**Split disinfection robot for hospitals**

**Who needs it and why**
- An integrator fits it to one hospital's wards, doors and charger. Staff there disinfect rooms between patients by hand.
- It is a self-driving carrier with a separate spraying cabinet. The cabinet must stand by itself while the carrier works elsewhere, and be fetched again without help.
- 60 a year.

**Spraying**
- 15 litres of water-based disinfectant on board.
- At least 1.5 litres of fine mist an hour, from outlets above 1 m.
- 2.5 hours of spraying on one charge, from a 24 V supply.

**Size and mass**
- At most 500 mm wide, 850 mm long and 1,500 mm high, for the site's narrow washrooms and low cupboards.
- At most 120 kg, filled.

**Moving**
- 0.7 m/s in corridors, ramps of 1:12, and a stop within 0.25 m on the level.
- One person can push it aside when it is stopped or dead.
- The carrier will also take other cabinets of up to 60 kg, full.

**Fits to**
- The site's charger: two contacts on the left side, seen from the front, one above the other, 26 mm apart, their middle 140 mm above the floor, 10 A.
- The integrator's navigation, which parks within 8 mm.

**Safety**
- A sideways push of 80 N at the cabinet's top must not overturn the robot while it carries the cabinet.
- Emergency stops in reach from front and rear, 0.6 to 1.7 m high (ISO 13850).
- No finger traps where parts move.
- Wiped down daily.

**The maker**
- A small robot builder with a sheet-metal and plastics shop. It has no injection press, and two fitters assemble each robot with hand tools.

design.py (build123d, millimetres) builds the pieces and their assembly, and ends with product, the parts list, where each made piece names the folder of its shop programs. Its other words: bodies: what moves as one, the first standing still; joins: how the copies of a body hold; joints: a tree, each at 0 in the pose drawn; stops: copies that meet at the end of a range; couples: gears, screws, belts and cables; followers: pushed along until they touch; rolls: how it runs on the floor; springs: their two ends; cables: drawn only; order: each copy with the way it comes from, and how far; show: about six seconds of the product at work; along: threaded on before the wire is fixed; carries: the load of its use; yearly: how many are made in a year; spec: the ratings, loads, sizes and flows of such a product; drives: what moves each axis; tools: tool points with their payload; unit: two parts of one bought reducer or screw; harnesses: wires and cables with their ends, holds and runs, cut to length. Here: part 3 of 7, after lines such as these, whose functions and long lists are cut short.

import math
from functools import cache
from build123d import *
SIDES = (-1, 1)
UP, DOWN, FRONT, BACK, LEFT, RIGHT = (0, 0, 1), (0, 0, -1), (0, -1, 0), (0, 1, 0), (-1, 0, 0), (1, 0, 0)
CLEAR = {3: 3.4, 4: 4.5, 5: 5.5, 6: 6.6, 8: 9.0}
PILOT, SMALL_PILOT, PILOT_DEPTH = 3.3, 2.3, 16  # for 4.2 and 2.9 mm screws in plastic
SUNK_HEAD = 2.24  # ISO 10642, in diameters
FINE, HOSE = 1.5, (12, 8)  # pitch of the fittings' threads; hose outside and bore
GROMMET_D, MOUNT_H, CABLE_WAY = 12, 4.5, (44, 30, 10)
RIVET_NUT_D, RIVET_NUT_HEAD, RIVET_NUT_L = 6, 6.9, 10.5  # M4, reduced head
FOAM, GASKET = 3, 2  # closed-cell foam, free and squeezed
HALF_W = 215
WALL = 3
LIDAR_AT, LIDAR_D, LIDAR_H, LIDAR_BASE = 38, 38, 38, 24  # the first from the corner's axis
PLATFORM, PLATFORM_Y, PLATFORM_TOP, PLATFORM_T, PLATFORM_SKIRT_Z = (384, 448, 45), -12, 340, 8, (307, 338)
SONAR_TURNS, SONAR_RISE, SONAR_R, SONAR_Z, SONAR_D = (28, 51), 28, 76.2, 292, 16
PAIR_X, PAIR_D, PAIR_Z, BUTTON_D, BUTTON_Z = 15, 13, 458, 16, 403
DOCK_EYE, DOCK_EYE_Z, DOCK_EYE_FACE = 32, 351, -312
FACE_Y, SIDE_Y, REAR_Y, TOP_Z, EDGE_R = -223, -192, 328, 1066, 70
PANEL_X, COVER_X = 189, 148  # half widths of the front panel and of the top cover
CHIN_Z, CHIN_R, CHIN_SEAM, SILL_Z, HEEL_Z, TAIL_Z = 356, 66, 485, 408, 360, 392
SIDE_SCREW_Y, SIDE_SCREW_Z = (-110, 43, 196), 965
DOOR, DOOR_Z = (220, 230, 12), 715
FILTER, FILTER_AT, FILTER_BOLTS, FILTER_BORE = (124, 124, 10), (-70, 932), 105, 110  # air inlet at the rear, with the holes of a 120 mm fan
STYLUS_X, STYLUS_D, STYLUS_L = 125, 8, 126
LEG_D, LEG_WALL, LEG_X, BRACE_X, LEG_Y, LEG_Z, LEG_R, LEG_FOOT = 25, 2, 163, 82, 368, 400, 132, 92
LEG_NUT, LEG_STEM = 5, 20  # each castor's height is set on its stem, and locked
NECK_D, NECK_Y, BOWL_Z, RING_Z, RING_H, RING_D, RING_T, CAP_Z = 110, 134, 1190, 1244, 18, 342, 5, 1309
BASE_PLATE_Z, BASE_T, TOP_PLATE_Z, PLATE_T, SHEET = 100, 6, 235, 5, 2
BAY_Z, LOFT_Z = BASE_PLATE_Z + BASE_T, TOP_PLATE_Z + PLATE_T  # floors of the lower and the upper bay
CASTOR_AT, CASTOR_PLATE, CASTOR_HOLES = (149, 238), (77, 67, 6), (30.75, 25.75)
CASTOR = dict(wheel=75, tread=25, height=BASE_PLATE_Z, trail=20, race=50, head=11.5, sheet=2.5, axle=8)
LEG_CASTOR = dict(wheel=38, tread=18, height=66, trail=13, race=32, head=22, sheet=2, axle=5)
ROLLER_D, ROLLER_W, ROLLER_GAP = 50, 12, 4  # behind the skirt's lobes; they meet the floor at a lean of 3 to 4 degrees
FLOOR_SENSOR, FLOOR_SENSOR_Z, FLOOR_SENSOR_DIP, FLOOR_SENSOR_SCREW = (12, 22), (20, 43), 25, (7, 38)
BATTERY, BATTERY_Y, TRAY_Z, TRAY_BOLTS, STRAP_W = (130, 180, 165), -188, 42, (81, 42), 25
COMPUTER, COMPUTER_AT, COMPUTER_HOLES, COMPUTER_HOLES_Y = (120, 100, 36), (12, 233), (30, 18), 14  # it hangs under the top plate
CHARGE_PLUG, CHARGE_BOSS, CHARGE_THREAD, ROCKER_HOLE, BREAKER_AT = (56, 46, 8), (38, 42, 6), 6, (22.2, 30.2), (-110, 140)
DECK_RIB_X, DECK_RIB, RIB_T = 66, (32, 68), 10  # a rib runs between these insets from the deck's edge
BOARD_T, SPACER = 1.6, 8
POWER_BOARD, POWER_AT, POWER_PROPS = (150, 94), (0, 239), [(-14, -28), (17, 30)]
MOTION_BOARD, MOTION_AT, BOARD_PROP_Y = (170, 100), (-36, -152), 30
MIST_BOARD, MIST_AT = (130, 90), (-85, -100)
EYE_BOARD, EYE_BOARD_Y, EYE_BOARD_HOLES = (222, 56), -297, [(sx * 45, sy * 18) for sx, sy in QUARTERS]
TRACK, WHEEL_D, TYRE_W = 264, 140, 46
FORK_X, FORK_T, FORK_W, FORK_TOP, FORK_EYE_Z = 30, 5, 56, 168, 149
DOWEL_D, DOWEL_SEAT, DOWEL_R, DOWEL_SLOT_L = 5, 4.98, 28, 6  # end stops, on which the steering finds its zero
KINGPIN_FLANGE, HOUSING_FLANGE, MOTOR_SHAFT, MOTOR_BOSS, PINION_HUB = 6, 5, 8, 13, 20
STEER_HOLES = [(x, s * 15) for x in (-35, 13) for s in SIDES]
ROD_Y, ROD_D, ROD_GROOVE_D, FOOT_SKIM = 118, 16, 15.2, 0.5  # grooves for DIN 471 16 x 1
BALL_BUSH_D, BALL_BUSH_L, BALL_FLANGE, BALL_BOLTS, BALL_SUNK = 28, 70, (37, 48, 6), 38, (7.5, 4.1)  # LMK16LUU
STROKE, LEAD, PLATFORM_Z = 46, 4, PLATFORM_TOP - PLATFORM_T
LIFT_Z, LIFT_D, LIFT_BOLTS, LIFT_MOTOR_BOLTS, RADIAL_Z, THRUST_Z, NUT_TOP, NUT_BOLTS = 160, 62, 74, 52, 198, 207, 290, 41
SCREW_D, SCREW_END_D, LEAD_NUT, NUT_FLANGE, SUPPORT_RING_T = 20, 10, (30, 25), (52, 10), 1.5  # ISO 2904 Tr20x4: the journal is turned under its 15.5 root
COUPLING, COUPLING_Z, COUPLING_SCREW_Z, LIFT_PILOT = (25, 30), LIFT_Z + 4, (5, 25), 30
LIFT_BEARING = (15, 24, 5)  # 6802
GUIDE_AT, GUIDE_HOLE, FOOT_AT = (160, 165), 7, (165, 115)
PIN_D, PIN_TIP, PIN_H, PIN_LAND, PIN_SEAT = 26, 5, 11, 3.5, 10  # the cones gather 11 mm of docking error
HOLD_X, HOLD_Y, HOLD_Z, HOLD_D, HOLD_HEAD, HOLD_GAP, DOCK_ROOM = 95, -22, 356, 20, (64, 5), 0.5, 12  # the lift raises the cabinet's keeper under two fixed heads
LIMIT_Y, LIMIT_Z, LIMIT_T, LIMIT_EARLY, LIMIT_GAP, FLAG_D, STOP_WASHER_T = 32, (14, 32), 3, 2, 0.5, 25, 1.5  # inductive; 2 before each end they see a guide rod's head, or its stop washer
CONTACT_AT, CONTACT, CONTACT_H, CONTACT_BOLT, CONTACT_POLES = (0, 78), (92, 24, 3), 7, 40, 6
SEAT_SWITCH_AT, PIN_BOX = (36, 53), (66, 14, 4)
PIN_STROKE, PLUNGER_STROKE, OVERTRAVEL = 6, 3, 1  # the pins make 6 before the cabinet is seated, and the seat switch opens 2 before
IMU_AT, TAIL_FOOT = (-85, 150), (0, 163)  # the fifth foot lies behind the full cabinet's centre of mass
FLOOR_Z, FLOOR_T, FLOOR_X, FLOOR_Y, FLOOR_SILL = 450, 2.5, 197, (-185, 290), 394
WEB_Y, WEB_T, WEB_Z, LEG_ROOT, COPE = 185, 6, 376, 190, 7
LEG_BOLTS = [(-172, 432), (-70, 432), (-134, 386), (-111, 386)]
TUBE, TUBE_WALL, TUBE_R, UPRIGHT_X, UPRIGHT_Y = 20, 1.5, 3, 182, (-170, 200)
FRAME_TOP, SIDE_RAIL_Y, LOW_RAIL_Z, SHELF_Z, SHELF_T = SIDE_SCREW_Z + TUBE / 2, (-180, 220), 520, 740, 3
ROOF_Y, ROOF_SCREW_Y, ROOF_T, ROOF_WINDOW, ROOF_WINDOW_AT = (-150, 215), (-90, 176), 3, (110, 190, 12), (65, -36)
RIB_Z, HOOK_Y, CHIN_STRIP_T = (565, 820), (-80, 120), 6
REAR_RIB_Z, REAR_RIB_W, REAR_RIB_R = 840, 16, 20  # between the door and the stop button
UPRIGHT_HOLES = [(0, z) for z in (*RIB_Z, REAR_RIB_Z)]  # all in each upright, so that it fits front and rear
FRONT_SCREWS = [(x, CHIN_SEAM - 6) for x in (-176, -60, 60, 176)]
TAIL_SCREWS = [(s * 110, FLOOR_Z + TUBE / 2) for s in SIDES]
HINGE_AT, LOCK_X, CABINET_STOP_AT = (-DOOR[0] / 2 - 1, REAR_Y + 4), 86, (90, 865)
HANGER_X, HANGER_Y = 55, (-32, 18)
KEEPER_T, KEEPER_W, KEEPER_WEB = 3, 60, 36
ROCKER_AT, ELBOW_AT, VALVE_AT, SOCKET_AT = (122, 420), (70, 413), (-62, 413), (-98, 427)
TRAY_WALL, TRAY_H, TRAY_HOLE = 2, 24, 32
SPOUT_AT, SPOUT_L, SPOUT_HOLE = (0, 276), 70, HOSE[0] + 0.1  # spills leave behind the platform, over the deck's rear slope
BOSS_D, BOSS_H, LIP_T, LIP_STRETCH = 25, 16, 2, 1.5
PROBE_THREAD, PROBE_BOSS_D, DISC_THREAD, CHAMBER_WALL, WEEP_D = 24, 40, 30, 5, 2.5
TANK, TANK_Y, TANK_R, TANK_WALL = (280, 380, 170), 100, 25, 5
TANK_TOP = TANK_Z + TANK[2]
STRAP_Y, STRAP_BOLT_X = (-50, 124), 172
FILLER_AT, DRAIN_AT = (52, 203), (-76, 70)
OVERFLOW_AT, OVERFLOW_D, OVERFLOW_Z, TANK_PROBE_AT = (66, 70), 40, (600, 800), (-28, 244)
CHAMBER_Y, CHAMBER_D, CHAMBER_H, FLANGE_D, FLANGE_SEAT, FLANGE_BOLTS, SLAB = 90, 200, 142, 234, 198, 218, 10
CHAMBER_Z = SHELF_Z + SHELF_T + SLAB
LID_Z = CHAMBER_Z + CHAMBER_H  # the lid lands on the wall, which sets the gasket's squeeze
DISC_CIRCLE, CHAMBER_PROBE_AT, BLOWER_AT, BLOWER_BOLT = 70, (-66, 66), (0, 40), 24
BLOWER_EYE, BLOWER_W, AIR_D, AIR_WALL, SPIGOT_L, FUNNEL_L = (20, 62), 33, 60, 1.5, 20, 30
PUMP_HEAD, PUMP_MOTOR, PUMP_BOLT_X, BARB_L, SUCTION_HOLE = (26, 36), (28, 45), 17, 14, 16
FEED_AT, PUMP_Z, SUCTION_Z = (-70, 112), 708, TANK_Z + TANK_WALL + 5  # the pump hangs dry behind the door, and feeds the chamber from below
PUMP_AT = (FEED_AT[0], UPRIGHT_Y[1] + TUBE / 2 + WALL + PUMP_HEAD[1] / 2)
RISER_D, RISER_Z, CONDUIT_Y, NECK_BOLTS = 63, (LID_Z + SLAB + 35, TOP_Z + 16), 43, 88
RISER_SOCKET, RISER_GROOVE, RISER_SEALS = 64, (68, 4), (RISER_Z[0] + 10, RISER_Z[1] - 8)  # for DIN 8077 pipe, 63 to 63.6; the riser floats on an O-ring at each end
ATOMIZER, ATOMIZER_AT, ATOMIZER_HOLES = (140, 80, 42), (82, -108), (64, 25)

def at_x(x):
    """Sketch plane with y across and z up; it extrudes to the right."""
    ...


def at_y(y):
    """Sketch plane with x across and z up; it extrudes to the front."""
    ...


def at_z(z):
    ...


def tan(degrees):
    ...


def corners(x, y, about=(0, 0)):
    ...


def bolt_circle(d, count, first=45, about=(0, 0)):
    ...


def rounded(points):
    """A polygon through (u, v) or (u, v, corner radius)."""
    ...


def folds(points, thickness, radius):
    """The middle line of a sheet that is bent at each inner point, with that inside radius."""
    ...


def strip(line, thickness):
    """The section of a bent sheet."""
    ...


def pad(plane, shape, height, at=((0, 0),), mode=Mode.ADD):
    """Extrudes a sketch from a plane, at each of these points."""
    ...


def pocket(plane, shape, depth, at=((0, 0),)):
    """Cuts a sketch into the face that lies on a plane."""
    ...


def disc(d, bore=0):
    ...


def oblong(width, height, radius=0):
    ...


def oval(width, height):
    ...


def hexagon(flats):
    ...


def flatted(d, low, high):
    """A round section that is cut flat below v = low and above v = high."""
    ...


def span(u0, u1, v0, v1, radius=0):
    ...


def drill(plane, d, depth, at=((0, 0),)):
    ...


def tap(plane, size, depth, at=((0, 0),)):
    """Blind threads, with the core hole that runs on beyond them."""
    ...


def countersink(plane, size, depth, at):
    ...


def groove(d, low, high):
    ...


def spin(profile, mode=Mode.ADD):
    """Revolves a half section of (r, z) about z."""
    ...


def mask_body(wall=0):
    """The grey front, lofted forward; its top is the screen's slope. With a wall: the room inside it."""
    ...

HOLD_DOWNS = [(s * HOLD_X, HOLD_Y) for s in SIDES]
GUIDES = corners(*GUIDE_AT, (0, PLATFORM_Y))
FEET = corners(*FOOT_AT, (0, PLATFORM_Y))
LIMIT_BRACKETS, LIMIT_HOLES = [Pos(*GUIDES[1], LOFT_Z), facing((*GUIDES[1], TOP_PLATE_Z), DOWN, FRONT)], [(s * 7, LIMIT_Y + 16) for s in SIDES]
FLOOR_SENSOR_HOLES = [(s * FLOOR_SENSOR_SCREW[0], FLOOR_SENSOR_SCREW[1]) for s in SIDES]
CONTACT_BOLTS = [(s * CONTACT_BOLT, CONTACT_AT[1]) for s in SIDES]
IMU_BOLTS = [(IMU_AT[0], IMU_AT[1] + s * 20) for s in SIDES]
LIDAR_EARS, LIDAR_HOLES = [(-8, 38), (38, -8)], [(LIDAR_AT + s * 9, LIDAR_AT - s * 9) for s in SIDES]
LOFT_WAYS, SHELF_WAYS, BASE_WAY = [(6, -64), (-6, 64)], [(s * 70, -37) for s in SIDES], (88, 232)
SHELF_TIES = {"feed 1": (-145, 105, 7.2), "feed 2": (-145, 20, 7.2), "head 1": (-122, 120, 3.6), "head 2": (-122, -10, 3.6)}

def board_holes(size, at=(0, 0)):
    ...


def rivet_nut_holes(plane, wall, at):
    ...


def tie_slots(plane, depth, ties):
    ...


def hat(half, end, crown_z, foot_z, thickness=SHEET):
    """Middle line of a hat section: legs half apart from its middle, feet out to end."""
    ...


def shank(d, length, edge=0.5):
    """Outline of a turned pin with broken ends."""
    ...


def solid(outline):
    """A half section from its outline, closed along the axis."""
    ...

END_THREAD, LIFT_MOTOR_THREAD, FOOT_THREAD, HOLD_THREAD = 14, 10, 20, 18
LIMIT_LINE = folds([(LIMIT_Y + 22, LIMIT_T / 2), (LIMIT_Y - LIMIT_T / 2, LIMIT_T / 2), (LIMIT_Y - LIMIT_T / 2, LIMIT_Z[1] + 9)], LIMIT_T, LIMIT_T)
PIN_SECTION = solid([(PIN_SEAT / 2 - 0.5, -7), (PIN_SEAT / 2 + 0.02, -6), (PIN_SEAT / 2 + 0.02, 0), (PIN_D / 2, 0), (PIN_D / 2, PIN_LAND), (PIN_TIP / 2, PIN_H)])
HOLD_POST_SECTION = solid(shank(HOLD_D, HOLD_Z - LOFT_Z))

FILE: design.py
def make_limit_bracket():
    with BuildPart() as bracket:
        pad(at_x(-14), strip(LIMIT_LINE, LIMIT_T), 28)
        drill(at_y(LIMIT_Y - LIMIT_T), 8, LIMIT_T, [(0, z) for z in LIMIT_Z])
        drill(at_z(LIMIT_T), CLEAR[4], LIMIT_T, LIMIT_HOLES)
    return bracket.part


def make_platform():
    top = at_z(PLATFORM_T)
    with BuildPart() as platform:
        pad(Plane.XY, oblong(PLATFORM[0] - 2 * WALL, PLATFORM[1] - 2 * WALL, PLATFORM[2] - WALL), PLATFORM_T, [(0, PLATFORM_Y)])
        drill(top, GUIDE_HOLE, PLATFORM_T, GUIDES)  # wide: the rods are tightened last, standing in their bushes
        drill(top, HOLD_D + 2, PLATFORM_T, HOLD_DOWNS)
        countersink(top, 5, PLATFORM_T, bolt_circle(NUT_BOLTS, 4))
        drill(top, PIN_SEAT, PLATFORM_T, FEET[::2])
        drill(top, 3, PLATFORM_T, CONTACT_BOLTS)
        pocket(top, oblong(PIN_BOX[0] + 1, PIN_BOX[1] + 2, PIN_BOX[2]), PLATFORM_T, [CONTACT_AT])
        drill(top, 12.2, PLATFORM_T, [SEAT_SWITCH_AT])
    return platform.part


def make_locating_pin():
    with BuildPart() as pin:
        spin(PIN_SECTION)
    return pin.part


def make_hold_down_post():
    with BuildPart() as post:
        spin(HOLD_POST_SECTION)
        tap(at_z(HOLD_Z - LOFT_Z), 6, HOLD_THREAD)
        tap(-Plane.XY, 6, HOLD_THREAD)
    return post.part


def make_hold_down_head():
    across, thick = HOLD_HEAD
    with BuildPart() as head:
        pad(Plane.XY, disc(across), thick)
        countersink(at_z(thick), 6, thick, [(0, 0)])
    return head.part


# ---------------------------------------------------------------- cabinet frame

FLOOR_UNDER = FLOOR_Z - FLOOR_T
FLOOR_LINE = folds([(s * (FLOOR_X - FLOOR_T / 2), z) for s, z in ((-1, FLOOR_SILL), (-1, FLOOR_Z - FLOOR_T / 2), (1, FLOOR_Z - FLOOR_T / 2), (1, FLOOR_SILL))], FLOOR_T, FLOOR_T)
HANGER_Z = PLATFORM_TOP + 2 * CONTACT_H
HANGER_LINE = folds([(-HANGER_X, FLOOR_UNDER), (-HANGER_X, HANGER_Z + SHEET / 2), (HANGER_X, HANGER_Z + SHEET / 2), (HANGER_X, FLOOR_UNDER)], SHEET, SHEET)
TANK_STRAP_LINE = hat(STRAP_BOLT_X - 15, STRAP_BOLT_X + 9, TANK_TOP + SHEET / 2, FLOOR_Z + SHEET / 2)
ROOF_HALF = [(COVER_X - 10, TOP_Z - WALL - ROOF_T / 2), (UPRIGHT_X + 4, FRAME_TOP + ROOF_T / 2), (HALF_W - 5, FRAME_TOP + ROOF_T / 2)]
ROOF_LINE = folds([(-x, z) for x, z in ROOF_HALF[::-1]] + ROOF_HALF, ROOF_T, ROOF_T)
SIDE_RAIL_X = UPRIGHT_X + TUBE
RAIL_FLANKS, RAIL_BACK = [Plane((s * TUBE / 2, 0, 0), BACK, (s, 0, 0)) for s in SIDES], Plane((0, TUBE / 2, 0), RIGHT, BACK)
ROOF_SCREWS = [(s * SIDE_RAIL_X, y) for s in SIDES for y in ROOF_SCREW_Y]
SHELF_SCREWS = [(s * 140, y) for s in SIDES for y in UPRIGHT_Y]
PUMP_SCREWS = [(PUMP_AT[0] + s * PUMP_BOLT_X, SHELF_Z - TUBE / 2) for s in SIDES]
TANK_STRAP_BOLTS = [(s * STRAP_BOLT_X, y) for s in SIDES for y in STRAP_Y]
FEED_HOLES = [(-172, 170), (-163, SOCKET_AT[0])]
FLOOR_WINDOW, FLOOR_WINDOWS = (120, 96, 18), [(s * 70, -32) for s in SIDES]
FOOT_H = FLOOR_UNDER - PLATFORM_TOP
FOOT_BORE, FOOT_MOUTH, FOOT_RELIEF = PIN_D + 0.5, PIN_D + 2, 20
FOOT_SECTION = [(0, PIN_H + 2), (FOOT_RELIEF / 2, PIN_H + 2), (FOOT_RELIEF / 2, PIN_H), (FOOT_BORE / 2, PIN_H), (FOOT_BORE / 2, 0.75), (FOOT_MOUTH / 2, 0), (18, 0), (20, 2), (20, 30), (14, 36), (14, FOOT_H), (0, FOOT_H)]
KEEPER_Y, KEEPER_Z = HOLD_Y + HOLD_HEAD[0] / 2 + DOCK_ROOM + KEEPER_T / 2, HOLD_Z - HOLD_GAP - KEEPER_T / 2
KEEPER_LINE = folds([(HOLD_Y + HOLD_D / 2 + DOCK_ROOM, KEEPER_Z), (KEEPER_Y, KEEPER_Z), (KEEPER_Y, FLOOR_UNDER)], KEEPER_T, KEEPER_T)
LEG_PLUG_SECTION = [(5, 0), (LEG_D / 2, 0), (LEG_D / 2, 2), (LEG_D / 2 - LEG_WALL - 0.1, 2), (LEG_D / 2 - LEG_WALL - 0.1, 17), (LEG_D / 2 - LEG_WALL - 1.1, 18), (5, 18)]


def make_floor():
    top, sill = at_z(FLOOR_Z), at_x(FLOOR_T - FLOOR_X)
    with BuildPart() as floor:
        pad(at_y(FLOOR_Y[1]), strip(FLOOR_LINE, FLOOR_T), FLOOR_Y[1] - FLOOR_Y[0])
        pad(top, span(-140, 140, FLOOR_Y[1] - 10, REAR_Y - WALL - 1, 5), -FLOOR_T)
        pocket(top, oblong(*FLOOR_WINDOW), FLOOR_T, FLOOR_WINDOWS)  # under the drip tray
        drill(top, CLEAR[8], FLOOR_T, FEET)
        rivet_nut_holes(top, FLOOR_T, TANK_STRAP_BOLTS)
        drill(top, TRAY_HOLE + 16, FLOOR_T, [DRAIN_AT])
        drill(top, HOSE[0] + 4, FLOOR_T, [SPOUT_AT])
        drill(top, GROMMET_D, FLOOR_T, FEED_HOLES)
        pocket(sill, oblong(*ROCKER_HOLE), FLOOR_T, [ROCKER_AT])
        drill(sill, 12.2, FLOOR_T, [ELBOW_AT, VALVE_AT])
        pocket(sill, oblong(19.2, 12.2), FLOOR_T, [SOCKET_AT])
    return floor.part


def make_web():
    half = FLOOR_X - FLOOR_T - 0.5
    with BuildPart() as web:
        pad(Plane.XY, rounded([(-half + 8, WEB_Z), (-45, WEB_Z), (-20, SILL_Z), (half, SILL_Z), (half, FLOOR_UNDER, 5), (-half, FLOOR_UNDER, 5), (-half, FLOOR_SILL)]), WEB_T)
        pocket(at_z(WEB_T), oval(56, 22), WEB_T, [(x, (SILL_Z + FLOOR_UNDER) / 2) for x in (10, 80, 150)])
        drill(at_z(WEB_T), 6, WEB_T, LEG_BOLTS)
    return web.part


def make_leg_plate():
    with BuildPart() as plate:
        pad(Plane.XY, span(-LEG_X - 21, -BRACE_X + 23, WEB_Z, FLOOR_UNDER - 6, 6), LEG_ROOT - WEB_Y)
        drill(at_z(LEG_ROOT - WEB_Y), CLEAR[6], LEG_ROOT - WEB_Y, LEG_BOLTS + [(-LEG_X, LEG_Z), (-BRACE_X, LEG_Z)])  # the last two vent the tubes
    return plate.part


def make_leg_plug():
    with BuildPart() as plug:  # M10 for the castor's stem
        spin(LEG_PLUG_SECTION)
    return plug.part


def box_section():
    return oblong(TUBE, TUBE, TUBE_R) - oblong(TUBE - 2 * TUBE_WALL, TUBE - 2 * TUBE_WALL, TUBE_R - TUBE_WALL)


def make_upright():
    with BuildPart() as upright:
        pad(at_z(FLOOR_Z), box_section(), FRAME_TOP - FLOOR_Z)
        drill(at_y(-TUBE / 2), CLEAR[4], TUBE, UPRIGHT_HOLES)
    return upright.part


def make_top_rail():
    with BuildPart() as rail:
        pad(at_y(SIDE_RAIL_Y[1]), box_section(), SIDE_RAIL_Y[1] - SIDE_RAIL_Y[0])
        for flank in RAIL_FLANKS:  # both, so that it fits left and right
            rivet_nut_holes(flank, TUBE_WALL, [(y, 0) for y in SIDE_SCREW_Y])
        rivet_nut_holes(at_z(TUBE / 2), TUBE_WALL, [(0, y) for y in ROOF_SCREW_Y])
    return rail.part

def make_low_rail():
    with BuildPart() as rail:
        pad(at_y(SIDE_RAIL_Y[1]), box_section(), SIDE_RAIL_Y[1] - SIDE_RAIL_Y[0])
    return rail.part


def make_cross_rail():
    with BuildPart() as rail:
        pad(at_x(TUBE / 2 - UPRIGHT_X), box_section(), 2 * UPRIGHT_X - TUBE)
        rivet_nut_holes(at_z(TUBE / 2), TUBE_WALL, [(x, 0) for x, _ in SHELF_SCREWS[::2]])
        rivet_nut_holes(RAIL_BACK, TUBE_WALL, [(x, 0) for x, _ in PUMP_SCREWS])
    return rail.part


def make_tail_rail():
    with BuildPart() as rail:
        pad(at_x(-130), box_section(), 260)
        rivet_nut_holes(RAIL_BACK, TUBE_WALL, [(x, 0) for x, _ in TAIL_SCREWS])
    return rail.part


def make_contact_hanger():
    with BuildPart() as hanger:
        pad(at_y(HANGER_Y[1]), strip(HANGER_LINE, SHEET), HANGER_Y[1] - HANGER_Y[0])
        drill(at_z(HANGER_Z + SHEET), 3, SHEET, [(x, 0) for x, _ in CONTACT_BOLTS])
        pocket(at_z(HANGER_Z + SHEET), oblong(30, 16, 4), SHEET)
    return hanger.part


def make_keeper():
    end, web, low = FLOOR_X - FLOOR_T - 0.5, FLOOR_UNDER - KEEPER_WEB, KEEPER_Z - KEEPER_T
    inner, outer = HOLD_X - KEEPER_W / 2, HOLD_X + KEEPER_W / 2
    half = [(inner, web, 12), (inner, low), (outer, low), (outer, web, 12), (end, web), (end, FLOOR_UNDER, 5)]
    with BuildPart() as keeper:  # a cross member with two lips; set down, they pass sideways under the hold-down heads
        pad(at_x(-end), strip(KEEPER_LINE, KEEPER_T), 2 * end)
        pad(at_y(KEEPER_Y + KEEPER_T), rounded(half + [(-x, *rest) for x, *rest in half[::-1]]), HOLD_HEAD[0], mode=Mode.INTERSECT)
    return keeper.part


def make_foot():
    with BuildPart() as foot:
        spin(FOOT_SECTION)
        tap(at_z(FOOT_H), 8, FOOT_THREAD)
    return foot.part


def neck_holes(z, depth):
    drill(at_z(z), RISER_SOCKET + 6, depth, [(0, NECK_Y)])
    drill(at_z(z), 10, depth, [(0, NECK_Y + CONDUIT_Y)])
    drill(at_z(z), CLEAR[4], depth, bolt_circle(NECK_BOLTS, 4, about=(0, NECK_Y)))


def hinge_holes(side):
    return [(HINGE_AT[0] + side * 14, DOOR_Z + s * 70 + side * 6) for s in SIDES]


def filter_screws(at=(0, 0)):
    return corners(FILTER_BOLTS / 2, FILTER_BOLTS / 2, at)


def make_roof():
    with BuildPart() as roof:
        pad(at_y(ROOF_Y[1]), strip(ROOF_LINE, ROOF_T), ROOF_Y[1] - ROOF_Y[0])
        neck_holes(TOP_Z - WALL, ROOF_T)
        pocket(at_z(TOP_Z - WALL), oblong(*ROOF_WINDOW), ROOF_T, [(s * ROOF_WINDOW_AT[0], ROOF_WINDOW_AT[1]) for s in SIDES])  # saves weight
        drill(at_z(FRAME_TOP + ROOF_T), CLEAR[4], ROOF_T, ROOF_SCREWS)
    return roof.part


def make_shelf():
    top = at_z(SHELF_T)
    with BuildPart() as shelf:
        pad(Plane.XY, span(-160, 160, UPRIGHT_Y[0] - TUBE / 2, UPRIGHT_Y[1] + TUBE / 2, 6), SHELF_T)
        drill(top, CHAMBER_D - 12, SHELF_T, [(0, CHAMBER_Y)])
        drill(top, CLEAR[4], SHELF_T, SHELF_SCREWS)
        for size, at in SHELF_THREADS.items():
            drill(top, size, SHELF_T, at)
        pocket(top, oblong(*CABLE_WAY), SHELF_T, SHELF_WAYS)
        tie_slots(top, SHELF_T, SHELF_TIES)
    return shelf.part


def make_front_rib():
    back, front = UPRIGHT_Y[0] - TUBE / 2, FACE_Y + WALL
    with BuildPart() as rib:  # bonded behind the front panel and the mask
        pad(Plane.XY, span(-HALF_W, HALF_W, front, SIDE_Y - 2), RIB_T)
        add(Pos(0, 0, -RIB_Z[0]) * mask_body(WALL), mode=Mode.INTERSECT)
        pad(Plane.XY, span(-UPRIGHT_X - 10, UPRIGHT_X + 10, SIDE_Y - 4, back), RIB_T)
        drill(at_y(back - PILOT_DEPTH), PILOT, PILOT_DEPTH, [(s * UPRIGHT_X, RIB_T / 2) for s in SIDES])
    return rib.part


def make_rear_rib():
    front, back = UPRIGHT_Y[1] + TUBE / 2, REAR_Y - WALL
    inner, outer, knee, end = UPRIGHT_X - REAR_RIB_W / 2, UPRIGHT_X + REAR_RIB_W / 2, front + PILOT_DEPTH, COVER_X - WALL
    half = [(end - 10, back - REAR_RIB_W, REAR_RIB_R), (inner, knee, REAR_RIB_R), (inner, front), (outer, front), (outer, knee + 4, REAR_RIB_R), (end, back)]
    with BuildPart() as rib:  # bonded behind the top cover, it takes a blow on the stop button to the uprights
        pad(Plane.XY, rounded(half + [(-x, *rest) for x, *rest in half[::-1]]), RIB_T)
        drill(at_y(front), PILOT, PILOT_DEPTH, [(s * UPRIGHT_X, RIB_T / 2) for s in SIDES])
    return rib.part


def make_chin_strip():
    with BuildPart() as lap:  # laps the seam from behind
        pad(Plane.XY, oblong(2 * PANEL_X - 12, 32, 2), CHIN_STRIP_T)
        drill(at_z(CHIN_STRIP_T), SMALL_PILOT, CHIN_STRIP_T, [(x, z - CHIN_SEAM) for x, z in FRONT_SCREWS])
    return lap.part


def make_panel_hook():
    with BuildPart() as hook:
        pad(Plane.XY, rounded([(0, 0), (0, 30), (-TUBE - 8, 10), (-TUBE - 8, -8), (-TUBE - 3, -8), (-TUBE - 0.4, -4), (-TUBE - 0.4, 0)]), RIB_T)
    return hook.part


def make_door_stop():
    with BuildPart() as stop:
        pad(Plane.XY, oblong(24, 180, 2), WALL)
    return stop.part


def make_stylus_holder():
    with BuildPart() as holder:
        pad(at_y(0), disc(STYLUS_D + 6), 56, [(0, STYLUS_D / 2 + 3)])
        pad(at_z(0), span(-9, 0, -56, 0), STYLUS_D / 2 + 2)
        drill(at_y(-53), STYLUS_D + 0.6, 53, [(0, STYLUS_D / 2 + 3)])
    return holder.part


# ---------------------------------------------------------------- liquid and mist

CHAMBER_AT = (0, CHAMBER_Y)
DISCS = bolt_circle(DISC_CIRCLE, 4, about=(-4, CHAMBER_Y + 20))
CHAMBER_BOLTS = corners(96, 88, CHAMBER_AT)
LID_SCREWS = bolt_circle(FLANGE_BOLTS, 8, 22.5, CHAMBER_AT)
WEEP_AT = (0, CHAMBER_Z + 4 - OVERFLOW_Z[0])
BLOWER_PLACE = Pos(*BLOWER_AT, LID_Z + SLAB) * Rot(0, 0, -90)  # its inlet looks left
BLOWER_HOLES = [(s * BLOWER_BOLT, s * BLOWER_BOLT) for s in SIDES]
BLOWER_BOLTS = [tuple((BLOWER_PLACE * Pos(*hole)).position)[:2] for hole in BLOWER_HOLES]
SHELF_THREADS = {5: CHAMBER_BOLTS, 4: corners(*ATOMIZER_HOLES, ATOMIZER_AT), 3: board_holes(MIST_BOARD, MIST_AT)}
BAFFLE_LINE = folds([(-50, 0), (-50, -36), (50, -36), (50, 0)], WALL, 10)
HOOD_SECTION = [(42, 0), (48, 0), (48, 5), (38, 33), (38, 52), (RISER_SOCKET / 2 + 1, 52), (RISER_SOCKET / 2, 51), (RISER_SOCKET / 2, 35), (RISER_D / 2 - WALL, 35), (RISER_D / 2 - WALL, 32)]
HOOD_GROOVE_Z = RISER_SEALS[0] - LID_Z - SLAB - RISER_GROOVE[1] / 2
RISER_L = RISER_Z[1] - RISER_Z[0]
RISER_SECTION = [(RISER_D / 2 - WALL, 0), (RISER_D / 2 - 1.4, 0), (RISER_D / 2, 4), (RISER_D / 2, RISER_L - 4), (RISER_D / 2 - 1.4, RISER_L), (RISER_D / 2 - WALL, RISER_L)]  # 20 degree lead-ins
CHAMBER_SECTION = [(CHAMBER_D / 2 - CHAMBER_WALL, 0), (CHAMBER_D / 2, 0), (CHAMBER_D / 2, CHAMBER_H - GASKET - SLAB), (FLANGE_SEAT / 2, CHAMBER_H - GASKET - SLAB), (FLANGE_SEAT / 2, CHAMBER_H),
                   (CHAMBER_D / 2 - CHAMBER_WALL, CHAMBER_H)]  # DIN 8077 pipe, trued for the flange
FILLER_D, FILLER_PITCH, FILLER_BORE, FILLER_H = 110, 3, 98, 30  # a hand passes it to wipe the tank
FILLER_SECTION = [(FILLER_BORE / 2, 0), (FILLER_D / 2 + 4, 0), (FILLER_D / 2 + 4, 8), (FILLER_D / 2, 8), (FILLER_D / 2, FILLER_H - 1.5), (FILLER_D / 2 - 1.5, FILLER_H), (FILLER_BORE / 2, FILLER_H)]
TANK_OPENINGS = {"filler": (FILLER_BORE, FILLER_AT), "overflow": (OVERFLOW_D + 6, OVERFLOW_AT), "probe": (PROBE_THREAD + 1, TANK_PROBE_AT), "suction": (SUCTION_HOLE, PUMP_AT)}


def tray_body(wall=0, above=0):
    """The drip tray's body, or with a wall the room in it."""
    with BuildPart() as body:
        loft([at_z(z) * oblong(*(size + 2 * (z * tan(8) - wall) for size in (TANK[0] + 2, TANK[1] + 2)), TANK_R + 1 + z * tan(8) - wall) for z in (wall, TRAY_H + above)], ruled=True)
        fillet(body.edges().group_by(Axis.Z)[0], 8 - wall)
    return body.part


def make_drip_tray():
    with BuildPart() as tray:
        add(tray_body())
        add(tray_body(TRAY_WALL, 1), mode=Mode.SUBTRACT)
        drill(at_z(TRAY_WALL), TRAY_HOLE, TRAY_WALL, [(DRAIN_AT[0], DRAIN_AT[1] - TANK_Y)])
        drill(at_z(TRAY_WALL), SPOUT_HOLE, TRAY_WALL, [(SPOUT_AT[0], SPOUT_AT[1] - TANK_Y)])
    return tray.part


def make_tray_spout():
    with BuildPart() as spout:
        pad(Plane.XY, disc(*HOSE), SPOUT_L)
    return spout.part


def tank_body(wall=0):
    with BuildPart() as body:
        pad(at_z(wall), oblong(TANK[0] - 2 * wall, TANK[1] - 2 * wall), TANK[2] - 2 * wall, [(0, TANK_Y)])
        fillet(body.edges(), TANK_R - wall)
    return body.part


def make_tank():
    top = at_z(TANK[2])
    with BuildPart() as tank:  # 15 litres
        add(tank_body())
        add(tank_body(TANK_WALL), mode=Mode.SUBTRACT)
        for d, at in TANK_OPENINGS.values():
            drill(top, d, TANK_WALL, [at])
        drill(at_z(TANK_WALL), HOSE[0], TANK_WALL, [DRAIN_AT])
    return tank.part


def make_tank_strap():
    with BuildPart() as strap:
        pad(at_y(10), strip(TANK_STRAP_LINE, SHEET), 20)
        drill(at_z(FLOOR_Z + SHEET), CLEAR[4], SHEET, [(s * STRAP_BOLT_X, 0) for s in SIDES])
    return strap.part


def make_filler_neck():
    with BuildPart() as neck:
        spin(FILLER_SECTION)
    return neck.part


def make_probe_boss():
    with BuildPart() as boss:  # M24 x 1.5
        pad(Plane.XY, disc(PROBE_BOSS_D, PROBE_THREAD), SLAB)
    return boss.part


def make_drain_boss():
    with BuildPart() as boss:  # M12 x 1.5 for the elbow
        pad(Plane.XY, disc(BOSS_D, HOSE[0]), BOSS_H)
    return boss.part


def make_pipe_lip():
    with BuildPart() as lip:  # stretched over the overflow pipe, it keeps the mist in the tank
        pad(Plane.XY, disc(OVERFLOW_D + 20, OVERFLOW_D - LIP_STRETCH), LIP_T)
    return lip.part


def make_tray_lip():
    with BuildPart() as lip:  # stretched over the drain boss, it closes the tray's hole
        pad(Plane.XY, disc(TRAY_HOLE + 14, BOSS_D - LIP_STRETCH), LIP_T)
    return lip.part


def make_chamber_floor():
    top = at_z(SLAB)
    with BuildPart() as floor:
        pad(Plane.XY, oblong(CHAMBER_D + 16, CHAMBER_D + 16, 12), SLAB, [CHAMBER_AT])
        drill(top, DISC_THREAD, SLAB, DISCS)
        drill(top, OVERFLOW_D + 0.4, SLAB, [OVERFLOW_AT])
        drill(top, HOSE[0], SLAB, [FEED_AT])  # M12 x 1.5 for the elbow
        drill(top, CLEAR[5], SLAB, CHAMBER_BOLTS)
    return floor.part


def make_chamber_wall():
    with BuildPart() as wall:
        spin(CHAMBER_SECTION)
    return wall.part


def make_chamber_flange():
    with BuildPart() as flange:
        pad(Plane.XY, disc(FLANGE_D, FLANGE_SEAT + 0.5), SLAB, [CHAMBER_AT])
        drill(at_z(SLAB), 5, SLAB, LID_SCREWS)
    return flange.part


def make_chamber_gasket():
    with BuildPart() as gasket:
        pad(Plane.XY, disc(FLANGE_D, FLANGE_SEAT), FOAM, [CHAMBER_AT])
        drill(at_z(FOAM), CLEAR[5], FOAM, LID_SCREWS)
    return gasket.part


def make_chamber_lid():
    top = at_z(SLAB)
    with BuildPart() as lid:
        pad(Plane.XY, disc(FLANGE_D), SLAB, [CHAMBER_AT])
        drill(top, 2 * HOOD_SECTION[0][0], SLAB, [(0, NECK_Y)])
        pocket(top, oblong(27, 50, 4), SLAB, [BLOWER_AT])
        drill(top, PROBE_THREAD, SLAB, [CHAMBER_PROBE_AT])
        drill(top, 4, SLAB, BLOWER_BOLTS)
        drill(top, CLEAR[5], SLAB, LID_SCREWS)
    return lid.part


def make_baffle():
    with BuildPart() as baffle:  # stops splashes under the hood
        pad(at_y(33), strip(BAFFLE_LINE, WALL), 66)
    return baffle.part


def make_hood():
    with BuildPart() as hood:
        spin(HOOD_SECTION)
        pad(at_z(HOOD_GROOVE_Z), disc(RISER_GROOVE[0]), RISER_GROOVE[1], mode=Mode.SUBTRACT)
    return hood.part


def make_riser():
    with BuildPart() as riser:
        spin(RISER_SECTION)
    return riser.part


def make_overflow_pipe():
    with BuildPart() as pipe:  # its rim sets the depth over the discs; it also vents the tank
        pad(Plane.XY, disc(OVERFLOW_D, OVERFLOW_D - 2 * WALL), OVERFLOW_Z[1] - OVERFLOW_Z[0])
        drill(at_y(-OVERFLOW_D / 2), WEEP_D, WALL + 1, [WEEP_AT])  # empties the chamber once the pump stops
    return pipe.part


def make_air_funnel():
    with BuildPart() as funnel:  # behind the filter; the blower draws through it and past no electric part
        pad(Plane.XY, oblong(FILTER_BOLTS + 14, FILTER_BOLTS + 14, 7), WALL)
        pad(Plane.XY, disc(11), 12, filter_screws())
        spin(solid([(FILTER_BORE / 2 + 3, WALL), (AIR_D / 2, FUNNEL_L + 1), (AIR_D / 2, FUNNEL_L + SPIGOT_L)]))
        spin(solid([(FILTER_BORE / 2, 0), (FILTER_BORE / 2, WALL), (AIR_D / 2 - 2, FUNNEL_L), (AIR_D / 2 - 2, FUNNEL_L + SPIGOT_L)]), Mode.SUBTRACT)
        drill(at_z(12), PILOT, 12, filter_screws())
    return funnel.part


# ---------------------------------------------------------------- bare boards


def bare_board(outline, holes):
    with BuildPart() as board:
        pad(Plane.XY, outline, BOARD_T)
        drill(at_z(BOARD_T), 3.2, BOARD_T, holes)
    return board.part


def make_power_board():
    return bare_board(oblong(*POWER_BOARD, 3), board_holes(POWER_BOARD))


def make_motion_board():
    return bare_board(oblong(*MOTION_BOARD, 3), board_holes(MOTION_BOARD))


def make_mist_board():
    return bare_board(oblong(*MIST_BOARD, 3), board_holes(MIST_BOARD))


def make_eye_board():
    return bare_board(oblong(*EYE_BOARD, 27), EYE_BOARD_HOLES)


# ---------------------------------------------------------------- bought parts

BUTTON_HEADS = {3: (5.7, 1.65), 4: (7.6, 2.2), 5: (9.5, 2.75), 6: (10.5, 3.3), 8: (14, 4.4), 2.9: (5.5, 2.4), 4.2: (8, 3.5)}
CAP_HEADS = {4: (7, 4)}


@cache
def make_screw(standard):
    kind, size = standard.split()
    d, length = map(float, size.lstrip("M").split("x"))
    head, high = (SUNK_HEAD * d, 0) if kind == "ISO10642" else CAP_HEADS[d] if kind == "ISO4762" else BUTTON_HEADS[d]
    tip = [(0.1 * d, -length), (d / 2, 0.8 * d - length)] if kind == "TAPPING" else [(0.4 * d, -length), (d / 2, 0.1 * d - length)]
    crest = [(head / 2, high)] if kind == "ISO4762" else [(head / 2, 0.15 * high), (0.45 * head, 0.4 * high), (0.22 * head, high)]
    top = [(d / 2, 0), (head / 2, 0), *crest] if high else [(d / 2, (d - head) / 2), (head / 2, 0)]
    with BuildPart() as screw:
        spin(solid(tip + top))
        pocket(at_z(high), hexagon(0.6 * d), 0.35 * d)
    return screw.part


def make_ring(outside, bore, height):
    with BuildPart() as ring:
        pad(Plane.XY, disc(outside, bore), height)
    return ring.part


def make_race(bearing, outer):
    bore, outside, width = bearing
    inner = bore + 0.32 * (outside - bore)
    with BuildPart() as race:
        pad(Plane.XY, disc(outside, inner + 0.4) if outer else disc(inner, bore), width)
        chamfer(race.edges().filter_by(GeomType.CIRCLE).group_by(SortBy.RADIUS)[-outer], 0.3)
    return race.part


THRUST_BORE = 15  # bore of the shaft washer
THRUST_OD = 28  # outside diameter of the housing washer
THRUST_H = 9  # height
THRUST_HB = 16  # bore of the housing washer, clear of the shaft
THRUST_R = 0.3  # smallest corner radius of the washers
THRUST_BALL = 4.762  # ball diameter
THRUST_N = 12  # balls


def thrust_helper(bore, outside):
    with BuildPart() as washer:
        Cylinder(outside / 2, (THRUST_H - 0.55 * THRUST_BALL) / 2, align=(Align.CENTER, Align.CENTER, Align.MIN))
        Cylinder(bore / 2, THRUST_H, mode=Mode.SUBTRACT)
        fillet(washer.edges().filter_by(GeomType.CIRCLE).group_by(Axis.Z)[0], THRUST_R)
        with Locations((0, 0, THRUST_H / 2 + 0.02 * THRUST_BALL - 0.02)):
            Torus((THRUST_BORE + THRUST_OD) / 4, 0.52 * THRUST_BALL, mode=Mode.SUBTRACT)  # the groove that the balls run in
    return washer.part


def make_thrust_housing_washer():
    return thrust_helper(THRUST_HB, THRUST_OD)


def make_thrust_balls():
    with BuildPart() as balls:
        Cylinder((THRUST_BORE + THRUST_OD) / 4 + 0.58 * THRUST_BALL, 0.35 * THRUST_BALL)  # the cage
        Cylinder((THRUST_BORE + THRUST_OD) / 4 - 0.58 * THRUST_BALL, THRUST_H, mode=Mode.SUBTRACT)
        with PolarLocations((THRUST_BORE + THRUST_OD) / 4, THRUST_N):
            Sphere(THRUST_BALL / 2)
    return Pos(0, 0, THRUST_H / 2) * balls.part


def make_thrust_shaft_washer():
    return Location((0, 0, THRUST_H), (180, 0, 0)) * thrust_helper(THRUST_BORE, THRUST_OD - 0.2)


def make_nut(d, flats, height):
    with BuildPart() as nut:
        pad(Plane.XY, hexagon(flats) - disc(d), height)
    return nut.part


def make_stud(d, length):
    with BuildPart() as stud:
        pad(Plane.XY, disc(d), -length)
    return stud.part


def make_circlip(groove, width, thickness):
    with BuildPart() as clip:
        pad(Plane.XY, disc(groove + 2 * width) + span(0, groove / 2 + 1.8 * width, -6, 6, 1), thickness)
        pocket(at_z(thickness), disc(groove) + span(0, groove, -2, 2), thickness)
        drill(at_z(thickness), 1.7, thickness, [(groove / 2 + 0.8 * width, s * 4) for s in SIDES])
    return clip.part


def make_spacer():
    with BuildPart() as spacer:
        pad(Plane.XY, hexagon(5.5), SPACER)
        pad(Plane.XY, disc(3), -5)
        drill(at_z(SPACER), 3, 6)
    return spacer.part


def make_dowel(length):
    with BuildPart() as dowel:
        spin(solid(shank(DOWEL_D, length, 0.4)))
    return dowel.part


def make_rivet_nut():
    with BuildPart() as nut:
        spin([(2, -RIVET_NUT_L), (RIVET_NUT_D / 2, -RIVET_NUT_L), (RIVET_NUT_D / 2, (RIVET_NUT_D - RIVET_NUT_HEAD) / 2), (RIVET_NUT_HEAD / 2, 0), (2.35, 0), (2.35, -6), (2, -6)])
    return nut.part


def make_o_ring(bore, cord):
    with BuildPart() as ring:
        Torus((bore + cord) / 2, cord / 2)
    return ring.part


def make_edging(window, wall):
    with BuildPart() as edging:
        pad(at_z(-1), oblong(window[0] + 5, window[1] + 5, window[2] + 2.5), 1)
        pad(Plane.XY, oblong(*window), wall)
        mirror(about=at_z(wall / 2))
        pocket(at_z(wall + 1), oblong(window[0] - 2, window[1] - 2, window[2] - 1), wall + 2)
        pocket(at_z(wall + 1), oblong(0.5, 10), wall + 2, [(0, window[1] / 2)])  # the strip's ends meet here
    return edging.part


def make_tank_grommet():
    bore, seat = HOSE[0] / 2, SUCTION_HOLE / 2
    with BuildPart() as grommet:
        spin([(bore, -TANK_WALL - 3), (seat - 0.5, -TANK_WALL - 3), (seat + 0.7, -TANK_WALL), (seat, -TANK_WALL), (seat, 0), (seat + 3, 0), (seat + 3, 2), (bore, 2)])
    return grommet.part


def make_grommet(wall, bore):
    with BuildPart() as grommet:
        spin([(bore / 2, -2), (5.6, -2), (6.35, 0), (5.95, 0), (5.95, wall), (7.5, wall), (7.5, wall + 1.5), (bore / 2, wall + 1.5, 1)])
    return grommet.part


def make_tie_mount():
    with BuildPart() as mount:
        pad(Plane.XY, oblong(19, 19, 2), 1.5)
        pad(Plane.XY, oblong(10, 8), MOUNT_H)
        pocket(at_z(3.2), oblong(5, 8), 1.7)
    return mount.part


def make_ball_bush():
    square, across, thick = BALL_FLANGE
    with BuildPart() as bush:
        spin(solid(shank(BALL_BUSH_D - 0.02, BALL_BUSH_L)))
        pad(Plane.XY, oblong(square, square) & disc(across), thick)
        drill(at_z(BALL_BUSH_L), ROD_D + 0.04, BALL_BUSH_L)
        drill(at_z(thick), CLEAR[4], thick, bolt_circle(BALL_BOLTS, 4))
        drill(at_z(BALL_SUNK[1]), *BALL_SUNK, bolt_circle(BALL_BOLTS, 4))
    return bush.part


def make_roller_stud():
    with BuildPart() as stud:
        spin(solid([(4, -16), (4, 0), (7, 0), (7, 0.9), (5, 0.9), (5, ROLLER_W - 0.9), (7, ROLLER_W - 0.9), (7, ROLLER_W + 1)]))
        pocket(at_z(ROLLER_W + 1), hexagon(5), 4)
    return stud.part


def make_roller():
    with BuildPart() as roller:
        spin([(5.05, 1), (ROLLER_D / 2, 1, 2), (ROLLER_D / 2, ROLLER_W + 1, 2), (7.5, ROLLER_W + 1), (7.5, ROLLER_W - 1), (5.05, ROLLER_W - 1)])
    return roller.part


def make_floor_sensor():
    (deep, wide), (low, high) = FLOOR_SENSOR, FLOOR_SENSOR_Z
    with BuildPart() as sensor:  # its slanted window looks out under the skirt
        pad(at_y(wide / 2), rounded([(0, low), (deep - 12 * tan(FLOOR_SENSOR_DIP), low), (deep, low + 12), (deep, high), (0, high)]), wide)
        drill(at_x(6), 3, 6, FLOOR_SENSOR_HOLES)
    return sensor.part


AXLE_END, HUB_BEARINGS = FORK_X + FORK_T + 9, (-47, 10)
RIM_R, RIM_T, MAGNET_T, MAGNET_L, AIR_GAP = 59, 5, 3, 24, 0.5  # 20 magnets, N38SH
STACK, END_TURNS = 22, 3.5  # insulated 0.35 laminations; 39 turns on each tooth, in star
STATOR_TEETH, STATOR_TOOTH_W, STATOR_SHOE, STATOR_ROOT = 18, 8, (3, 15), 26
MAGNET_R = RIM_R - RIM_T - MAGNET_T
STATOR_R = MAGNET_R - AIR_GAP


def make_hub_axle():
    with BuildPart() as axle:
        spin(solid([(7.5, HUB_BEARINGS[0]), (7.5, 19), (10, 19), (10, FORK_X)]))
        pad(at_z(FORK_X), flatted(14, -5.5, 5.5), AXLE_END - FORK_X)
        drill(at_z(AXLE_END - 2), 7, AXLE_END - 8)
    return axle.part


def make_hub_stator():
    with BuildPart() as stator:
        with BuildSketch():
            Circle(STATOR_ROOT)
            with PolarLocations(STATOR_R / 2, STATOR_TEETH):
                Rectangle(STATOR_R, STATOR_TOOTH_W)
            with PolarLocations(STATOR_R - STATOR_SHOE[0] / 2, STATOR_TEETH):
                Rectangle(*STATOR_SHOE)
            Circle(STATOR_R, mode=Mode.INTERSECT)
            Circle(7.5, mode=Mode.SUBTRACT)
        extrude(amount=STACK / 2, both=True)
        drill(at_z(STACK / 2), 44, 2)  # clears the cover's bearing seat
    return stator.part


def make_hub_winding():
    inner, outer, half = STATOR_ROOT + 1, STATOR_R - STATOR_SHOE[0] - 0.5, STACK / 2 + END_TURNS
    with BuildPart() as winding:
        spin([(inner, -half, 3), (outer, -half, 3), (outer, half, 3), (inner, half, 3)])
        with PolarLocations(STATOR_R / 2, STATOR_TEETH):
            Box(STATOR_R, STATOR_TOOTH_W, STACK, mode=Mode.SUBTRACT)
    return winding.part


def make_hub_magnets():
    with BuildPart() as magnets:
        extrude(disc(2 * (MAGNET_R + MAGNET_T), 2 * MAGNET_R), amount=MAGNET_L / 2, both=True)
        with PolarLocations(MAGNET_R, 20):
            Box(4, 1.5, MAGNET_L, mode=Mode.SUBTRACT)
    return magnets.part


def make_hub_brake():
    with BuildPart() as brake:
        spin([(7.5, -15), (42, -15), (42, -31), (22, -31), (22, -34.4), (42, -34.4), (42, -37), (7.5, -37)])
    return brake.part


def make_hub_rim():
    with BuildPart() as rim:
        spin([(0, -51), (20, -51), (26, -44), (48, -44, 3), (48, -21), (RIM_R, -21), (RIM_R, 18), (RIM_R - RIM_T, 18), (RIM_R - RIM_T, -17), (45, -17), (45, -41), (20, -41), (20, -38), (16, -38), (16, -47), (13, -47), (13, -48), (0, -48)])
    return rim.part


def make_hub_cover():
    with BuildPart() as cover:
        spin([(13, 19), (16, 19), (16, 10), (20, 10), (20, 18), (RIM_R, 18), (RIM_R, 21), (13, 21)])
        pad(at_z(21), disc(5.5), 2, bolt_circle(2 * RIM_R - RIM_T - 1, 6))
    return cover.part


def make_tyre():
    with BuildPart() as tyre:
        spin([(RIM_R, -TYRE_W / 2), (WHEEL_D / 2, -TYRE_W / 2, 10), (WHEEL_D / 2, TYRE_W / 2, 10), (RIM_R, TYRE_W / 2)])
    return tyre.part


STEER_MOTOR_L = 104


def make_steering_motor():
    with BuildPart() as motor:
        pad(Plane.XY, span(-40, 18, -20, 20, 3), 33)
        pad(at_x(-40), disc(31.5), 40 - STEER_MOTOR_L, [(0, 16.5)])
        pad(Plane.XY, disc(MOTOR_BOSS - 0.04), -3)
        drill(at_z(20), 8.1, 23)
        drill(at_z(7), 4, 7, STEER_HOLES)
    return motor.part


def make_steering_shaft():
    with BuildPart() as shaft:
        pad(at_z(-15), disc(8), 34)
        pocket(at_z(-3), span(3, 5, -4, 4), 17)
    return shaft.part


def make_lift_motor():
    with BuildPart() as motor:
        spin(solid([(19, -112), (19, -98), (21, -98), (21, -4), (30, -4), (30, 0), (LIFT_PILOT / 2 - 0.05, 0), (LIFT_PILOT / 2 - 0.05, 2)]))
        drill(at_z(2), 8.1, 20)
        drill(at_z(-13.95), 24.2, 3.1)
        drill(Plane.XY, CLEAR[4], 4, bolt_circle(LIFT_MOTOR_BOLTS, 4))
    return motor.part


def make_lift_shaft():
    with BuildPart() as shaft:
        pad(at_z(-17), disc(24), 3)  # planet carrier
        pad(at_z(-17), disc(8), 22)
        pad(at_z(5), flatted(8, -5, 3), 15)
    return shaft.part


def make_lead_screw():
    journal, shoulder, end = LIFT_BEARING[0] / 2, THRUST_Z + THRUST_H + SUPPORT_RING_T, COUPLING_Z + COUPLING[1] + 0.5
    with BuildPart() as screw:
        spin(solid([(journal - 0.5, end), (journal, end + 0.5), (journal, shoulder), (SCREW_D / 2, shoulder), (SCREW_D / 2, PLATFORM_Z - STROKE - 2)]))
        pad(at_z(end), flatted(SCREW_END_D, -SCREW_END_D, 4), -11)
        groove(14.3, RADIAL_Z - 1.1, RADIAL_Z)
    return screw.part


def make_coupling():
    across, long = COUPLING
    with BuildPart() as coupling:
        pad(Plane.XY, disc(across, MOTOR_SHAFT + 0.03), long)
        drill(at_z(long), SCREW_END_D + 0.03, long - 11)
        drill(Plane.XZ, 4, across / 2, [(0, z) for z in COUPLING_SCREW_Z])
    return coupling.part


def make_lead_nut():
    with BuildPart() as nut:
        for across, long in (LEAD_NUT, NUT_FLANGE):
            pad(Plane.XY, disc(across, SCREW_D + 0.1), -long)
        drill(Plane.XY, 5, NUT_FLANGE[1], bolt_circle(NUT_BOLTS, 4))
    return nut.part


def swivel(race, head, sheet, **_):
    """A castor's upper race and its king pin."""
    spin(solid([(6, -head - sheet - 1.6), (6, -head - sheet - 0.1), (4, -head - sheet - 0.1), (4, 4.5 - head), (0.46 * race, 4.5 - head), (0.36 * race, 9 - head)]))


def make_castor_plate():
    with BuildPart() as plate:
        pad(Plane.XY, oblong(*CASTOR_PLATE), -CASTOR["sheet"])
        drill(Plane.XY, CLEAR[6], CASTOR["sheet"], corners(*CASTOR_HOLES))
        swivel(**CASTOR)
    return plate.part


def make_castor_stem():
    with BuildPart() as stem:
        pad(at_z(LEG_STEM), disc(10), 9 - LEG_STEM - LEG_CASTOR["head"])
        pad(Plane.XY, hexagon(16), -7)
        swivel(**LEG_CASTOR)
    return stem.part


def make_castor_fork(wheel, tread, height, trail, race, head, sheet, axle):
    hub = [(-trail, wheel / 2 - height)]
    inside = tread + 3
    with BuildPart() as fork:
        with BuildSketch(Plane.XZ):
            with Locations(*hub):
                Circle(1.3 * axle)
            add(rounded([(-trail - 1.3 * axle, hub[0][1]), (-trail + 1.3 * axle, hub[0][1]), (0.3 * race, -head - sheet), (0.3 * race, -head), (-0.5 * race, -head)]))
        extrude(amount=inside / 2 + sheet, both=True)
        pocket(at_z(-head - sheet), oblong(3 * wheel, inside), height)
        spin(solid([(race / 2, -head - sheet), (race / 2, -head), (0.46 * race, 4.5 - head)]))
        drill(Plane.XY, 8.2, head + sheet)
        pad(at_y(inside / 2), disc(axle), inside, hub)
        for s in SIDES:
            pad(at_y(s * (inside / 2 + sheet)), hexagon(1.6 * axle), -s * axle / 2, hub)
    return fork.part


def make_castor_wheel(wheel, tread, axle, **_):
    half = [(axle / 2 + 0.1, tread / 2 + 1.3), (axle + 1, tread / 2 + 1.3), (axle + 1, tread / 4), (wheel / 3, tread / 4), (wheel / 3, tread / 2), (wheel / 2, tread / 2, 4)]
    with BuildPart() as roller:
        spin([(r, -z, *radius) for r, z, *radius in half] + half[::-1])
    return roller.part

def make_battery():
    with BuildPart() as battery:
        pad(Plane.XY, oblong(*BATTERY[:2]), BATTERY[2])
        fillet(battery.edges(), 5)
    return battery.part


def make_flanged_box(size, holes):
    """A driver's case: a base plate with four holes, and a ribbed cover."""
    with BuildPart() as case:
        pad(Plane.XY, oblong(*size[:2], 3), WALL)
        pad(Plane.XY, oblong(size[0] - 22, size[1], 3), size[2])
        pocket(at_z(size[2]), oblong(3, size[1] / 2), 3, [(8 * k, size[1] / 5) for k in range(-5, 6)])
        drill(at_z(WALL), CLEAR[4], WALL, corners(*holes))
    return case.part


def make_computer():
    with BuildPart() as computer:
        pad(Plane.XY, oblong(*COMPUTER[:2], 4), COMPUTER[2])
        pocket(at_z(COMPUTER[2]), oblong(4, COMPUTER[1]), 6, [(8 * k, 0) for k in range(-6, 7)])
        drill(at_z(8), 4, 8, corners(*COMPUTER_HOLES, (0, COMPUTER_HOLES_Y)))
    return computer.part


def make_imu():
    with BuildPart() as imu:
        pad(Plane.XY, oblong(26, 48, 3), WALL)
        pad(Plane.XY, oblong(26, 30, 3), 14)
        drill(at_z(WALL), CLEAR[3], WALL, [(0, y - IMU_AT[1]) for _, y in IMU_BOLTS])
    return imu.part


def make_lidar():
    r = LIDAR_D / 2
    with BuildPart() as lidar:
        spin(solid([(r, 0), (r, LIDAR_BASE), (r - 1.5, LIDAR_BASE), (r - 1.5, LIDAR_H, 2)]))
        pad(at_z(LIDAR_BASE - 10), span(-r, 0, -r + 2, 0), 10)
        drill(at_z(6), 3, 6, [(x - LIDAR_AT, y - LIDAR_AT) for x, y in LIDAR_HOLES])
    return lidar.part


def make_sonar():
    with BuildPart() as sonar:
        spin(solid([(SONAR_D / 2 - 0.05, -10), (SONAR_D / 2 - 0.05, 0.5), (SONAR_D / 2 - 1, 1.2)]))
    return sonar.part


def make_window_unit(face, back, deep, lenses=()):
    """A sensor whose face fills a window of the post, with its case bonded behind the wall."""
    with BuildPart() as unit:
        pad(Plane.XY, oblong(*back, 2), -deep)
        extrude(face, amount=WALL)
        drill(at_z(WALL), 9, 1, lenses)
    return unit.part


def make_dock_camera():
    with BuildPart() as camera:
        pad(Plane.XY, oblong(DOCK_EYE, DOCK_EYE, 3), 6)
        pad(Plane.XY, oblong(DOCK_EYE - 6, DOCK_EYE - 6, 2), -14)
        spin([(0, 6), (14, 6), (14, 20), (11, 20), (11, 18), (0, 18)])
    return camera.part


def make_power_button():
    with BuildPart() as button:
        spin(solid([(BUTTON_D / 2, -14), (BUTTON_D / 2, 0), (10, 0), (9, 1.2)]))
    return button.part


def make_stop_button():
    with BuildPart() as button:
        spin(solid([(7.5, -26), (7.5, -10), (8, -10), (8, 0), (10, 0), (10, 5), (6, 5), (6, 11), (15, 11), (15, 22, 6)]))
    return button.part


def make_snap_in(bezel, body, deep, wall, rocker=True):
    """A rocker switch or a socket, with barbs that catch behind a wall."""
    with BuildPart() as unit:
        pad(Plane.XY, oblong(*bezel, 2), 2)
        pad(Plane.XY, oblong(*body), -deep)
        pad(at_x(-3), rounded([(-body[1] / 2 - 0.6, -wall), (body[1] / 2 + 0.6, -wall), (body[1] / 2, -wall - 5), (-body[1] / 2, -wall - 5)]), 6)
        if rocker:
            pad(at_x(-9), rounded([(-12, 2), (12, 2), (12, 7), (0, 4), (-12, 3)]), 18)
        else:
            pocket(at_z(2), oblong(12.5, 5.2), 9)  # USB-A
    return unit.part


def make_limit_switch():
    with BuildPart() as switch:
        pad(at_z(12), disc(8), FLAG_D / 2 + LIMIT_GAP - LIMIT_Y - 12)
        pad(Plane.XY, hexagon(13), 4)
    return switch.part


def make_seat_switch():
    with BuildPart() as switch:
        spin(solid([(9, -PLATFORM_T - 20), (9, -PLATFORM_T), (6, -PLATFORM_T), (6, 8)]))
        drill(at_z(8), 7.1, 3)
        drill(at_z(3 + PLUNGER_STROKE), 9.1, PLUNGER_STROKE + 1 + OVERTRAVEL)
    return switch.part
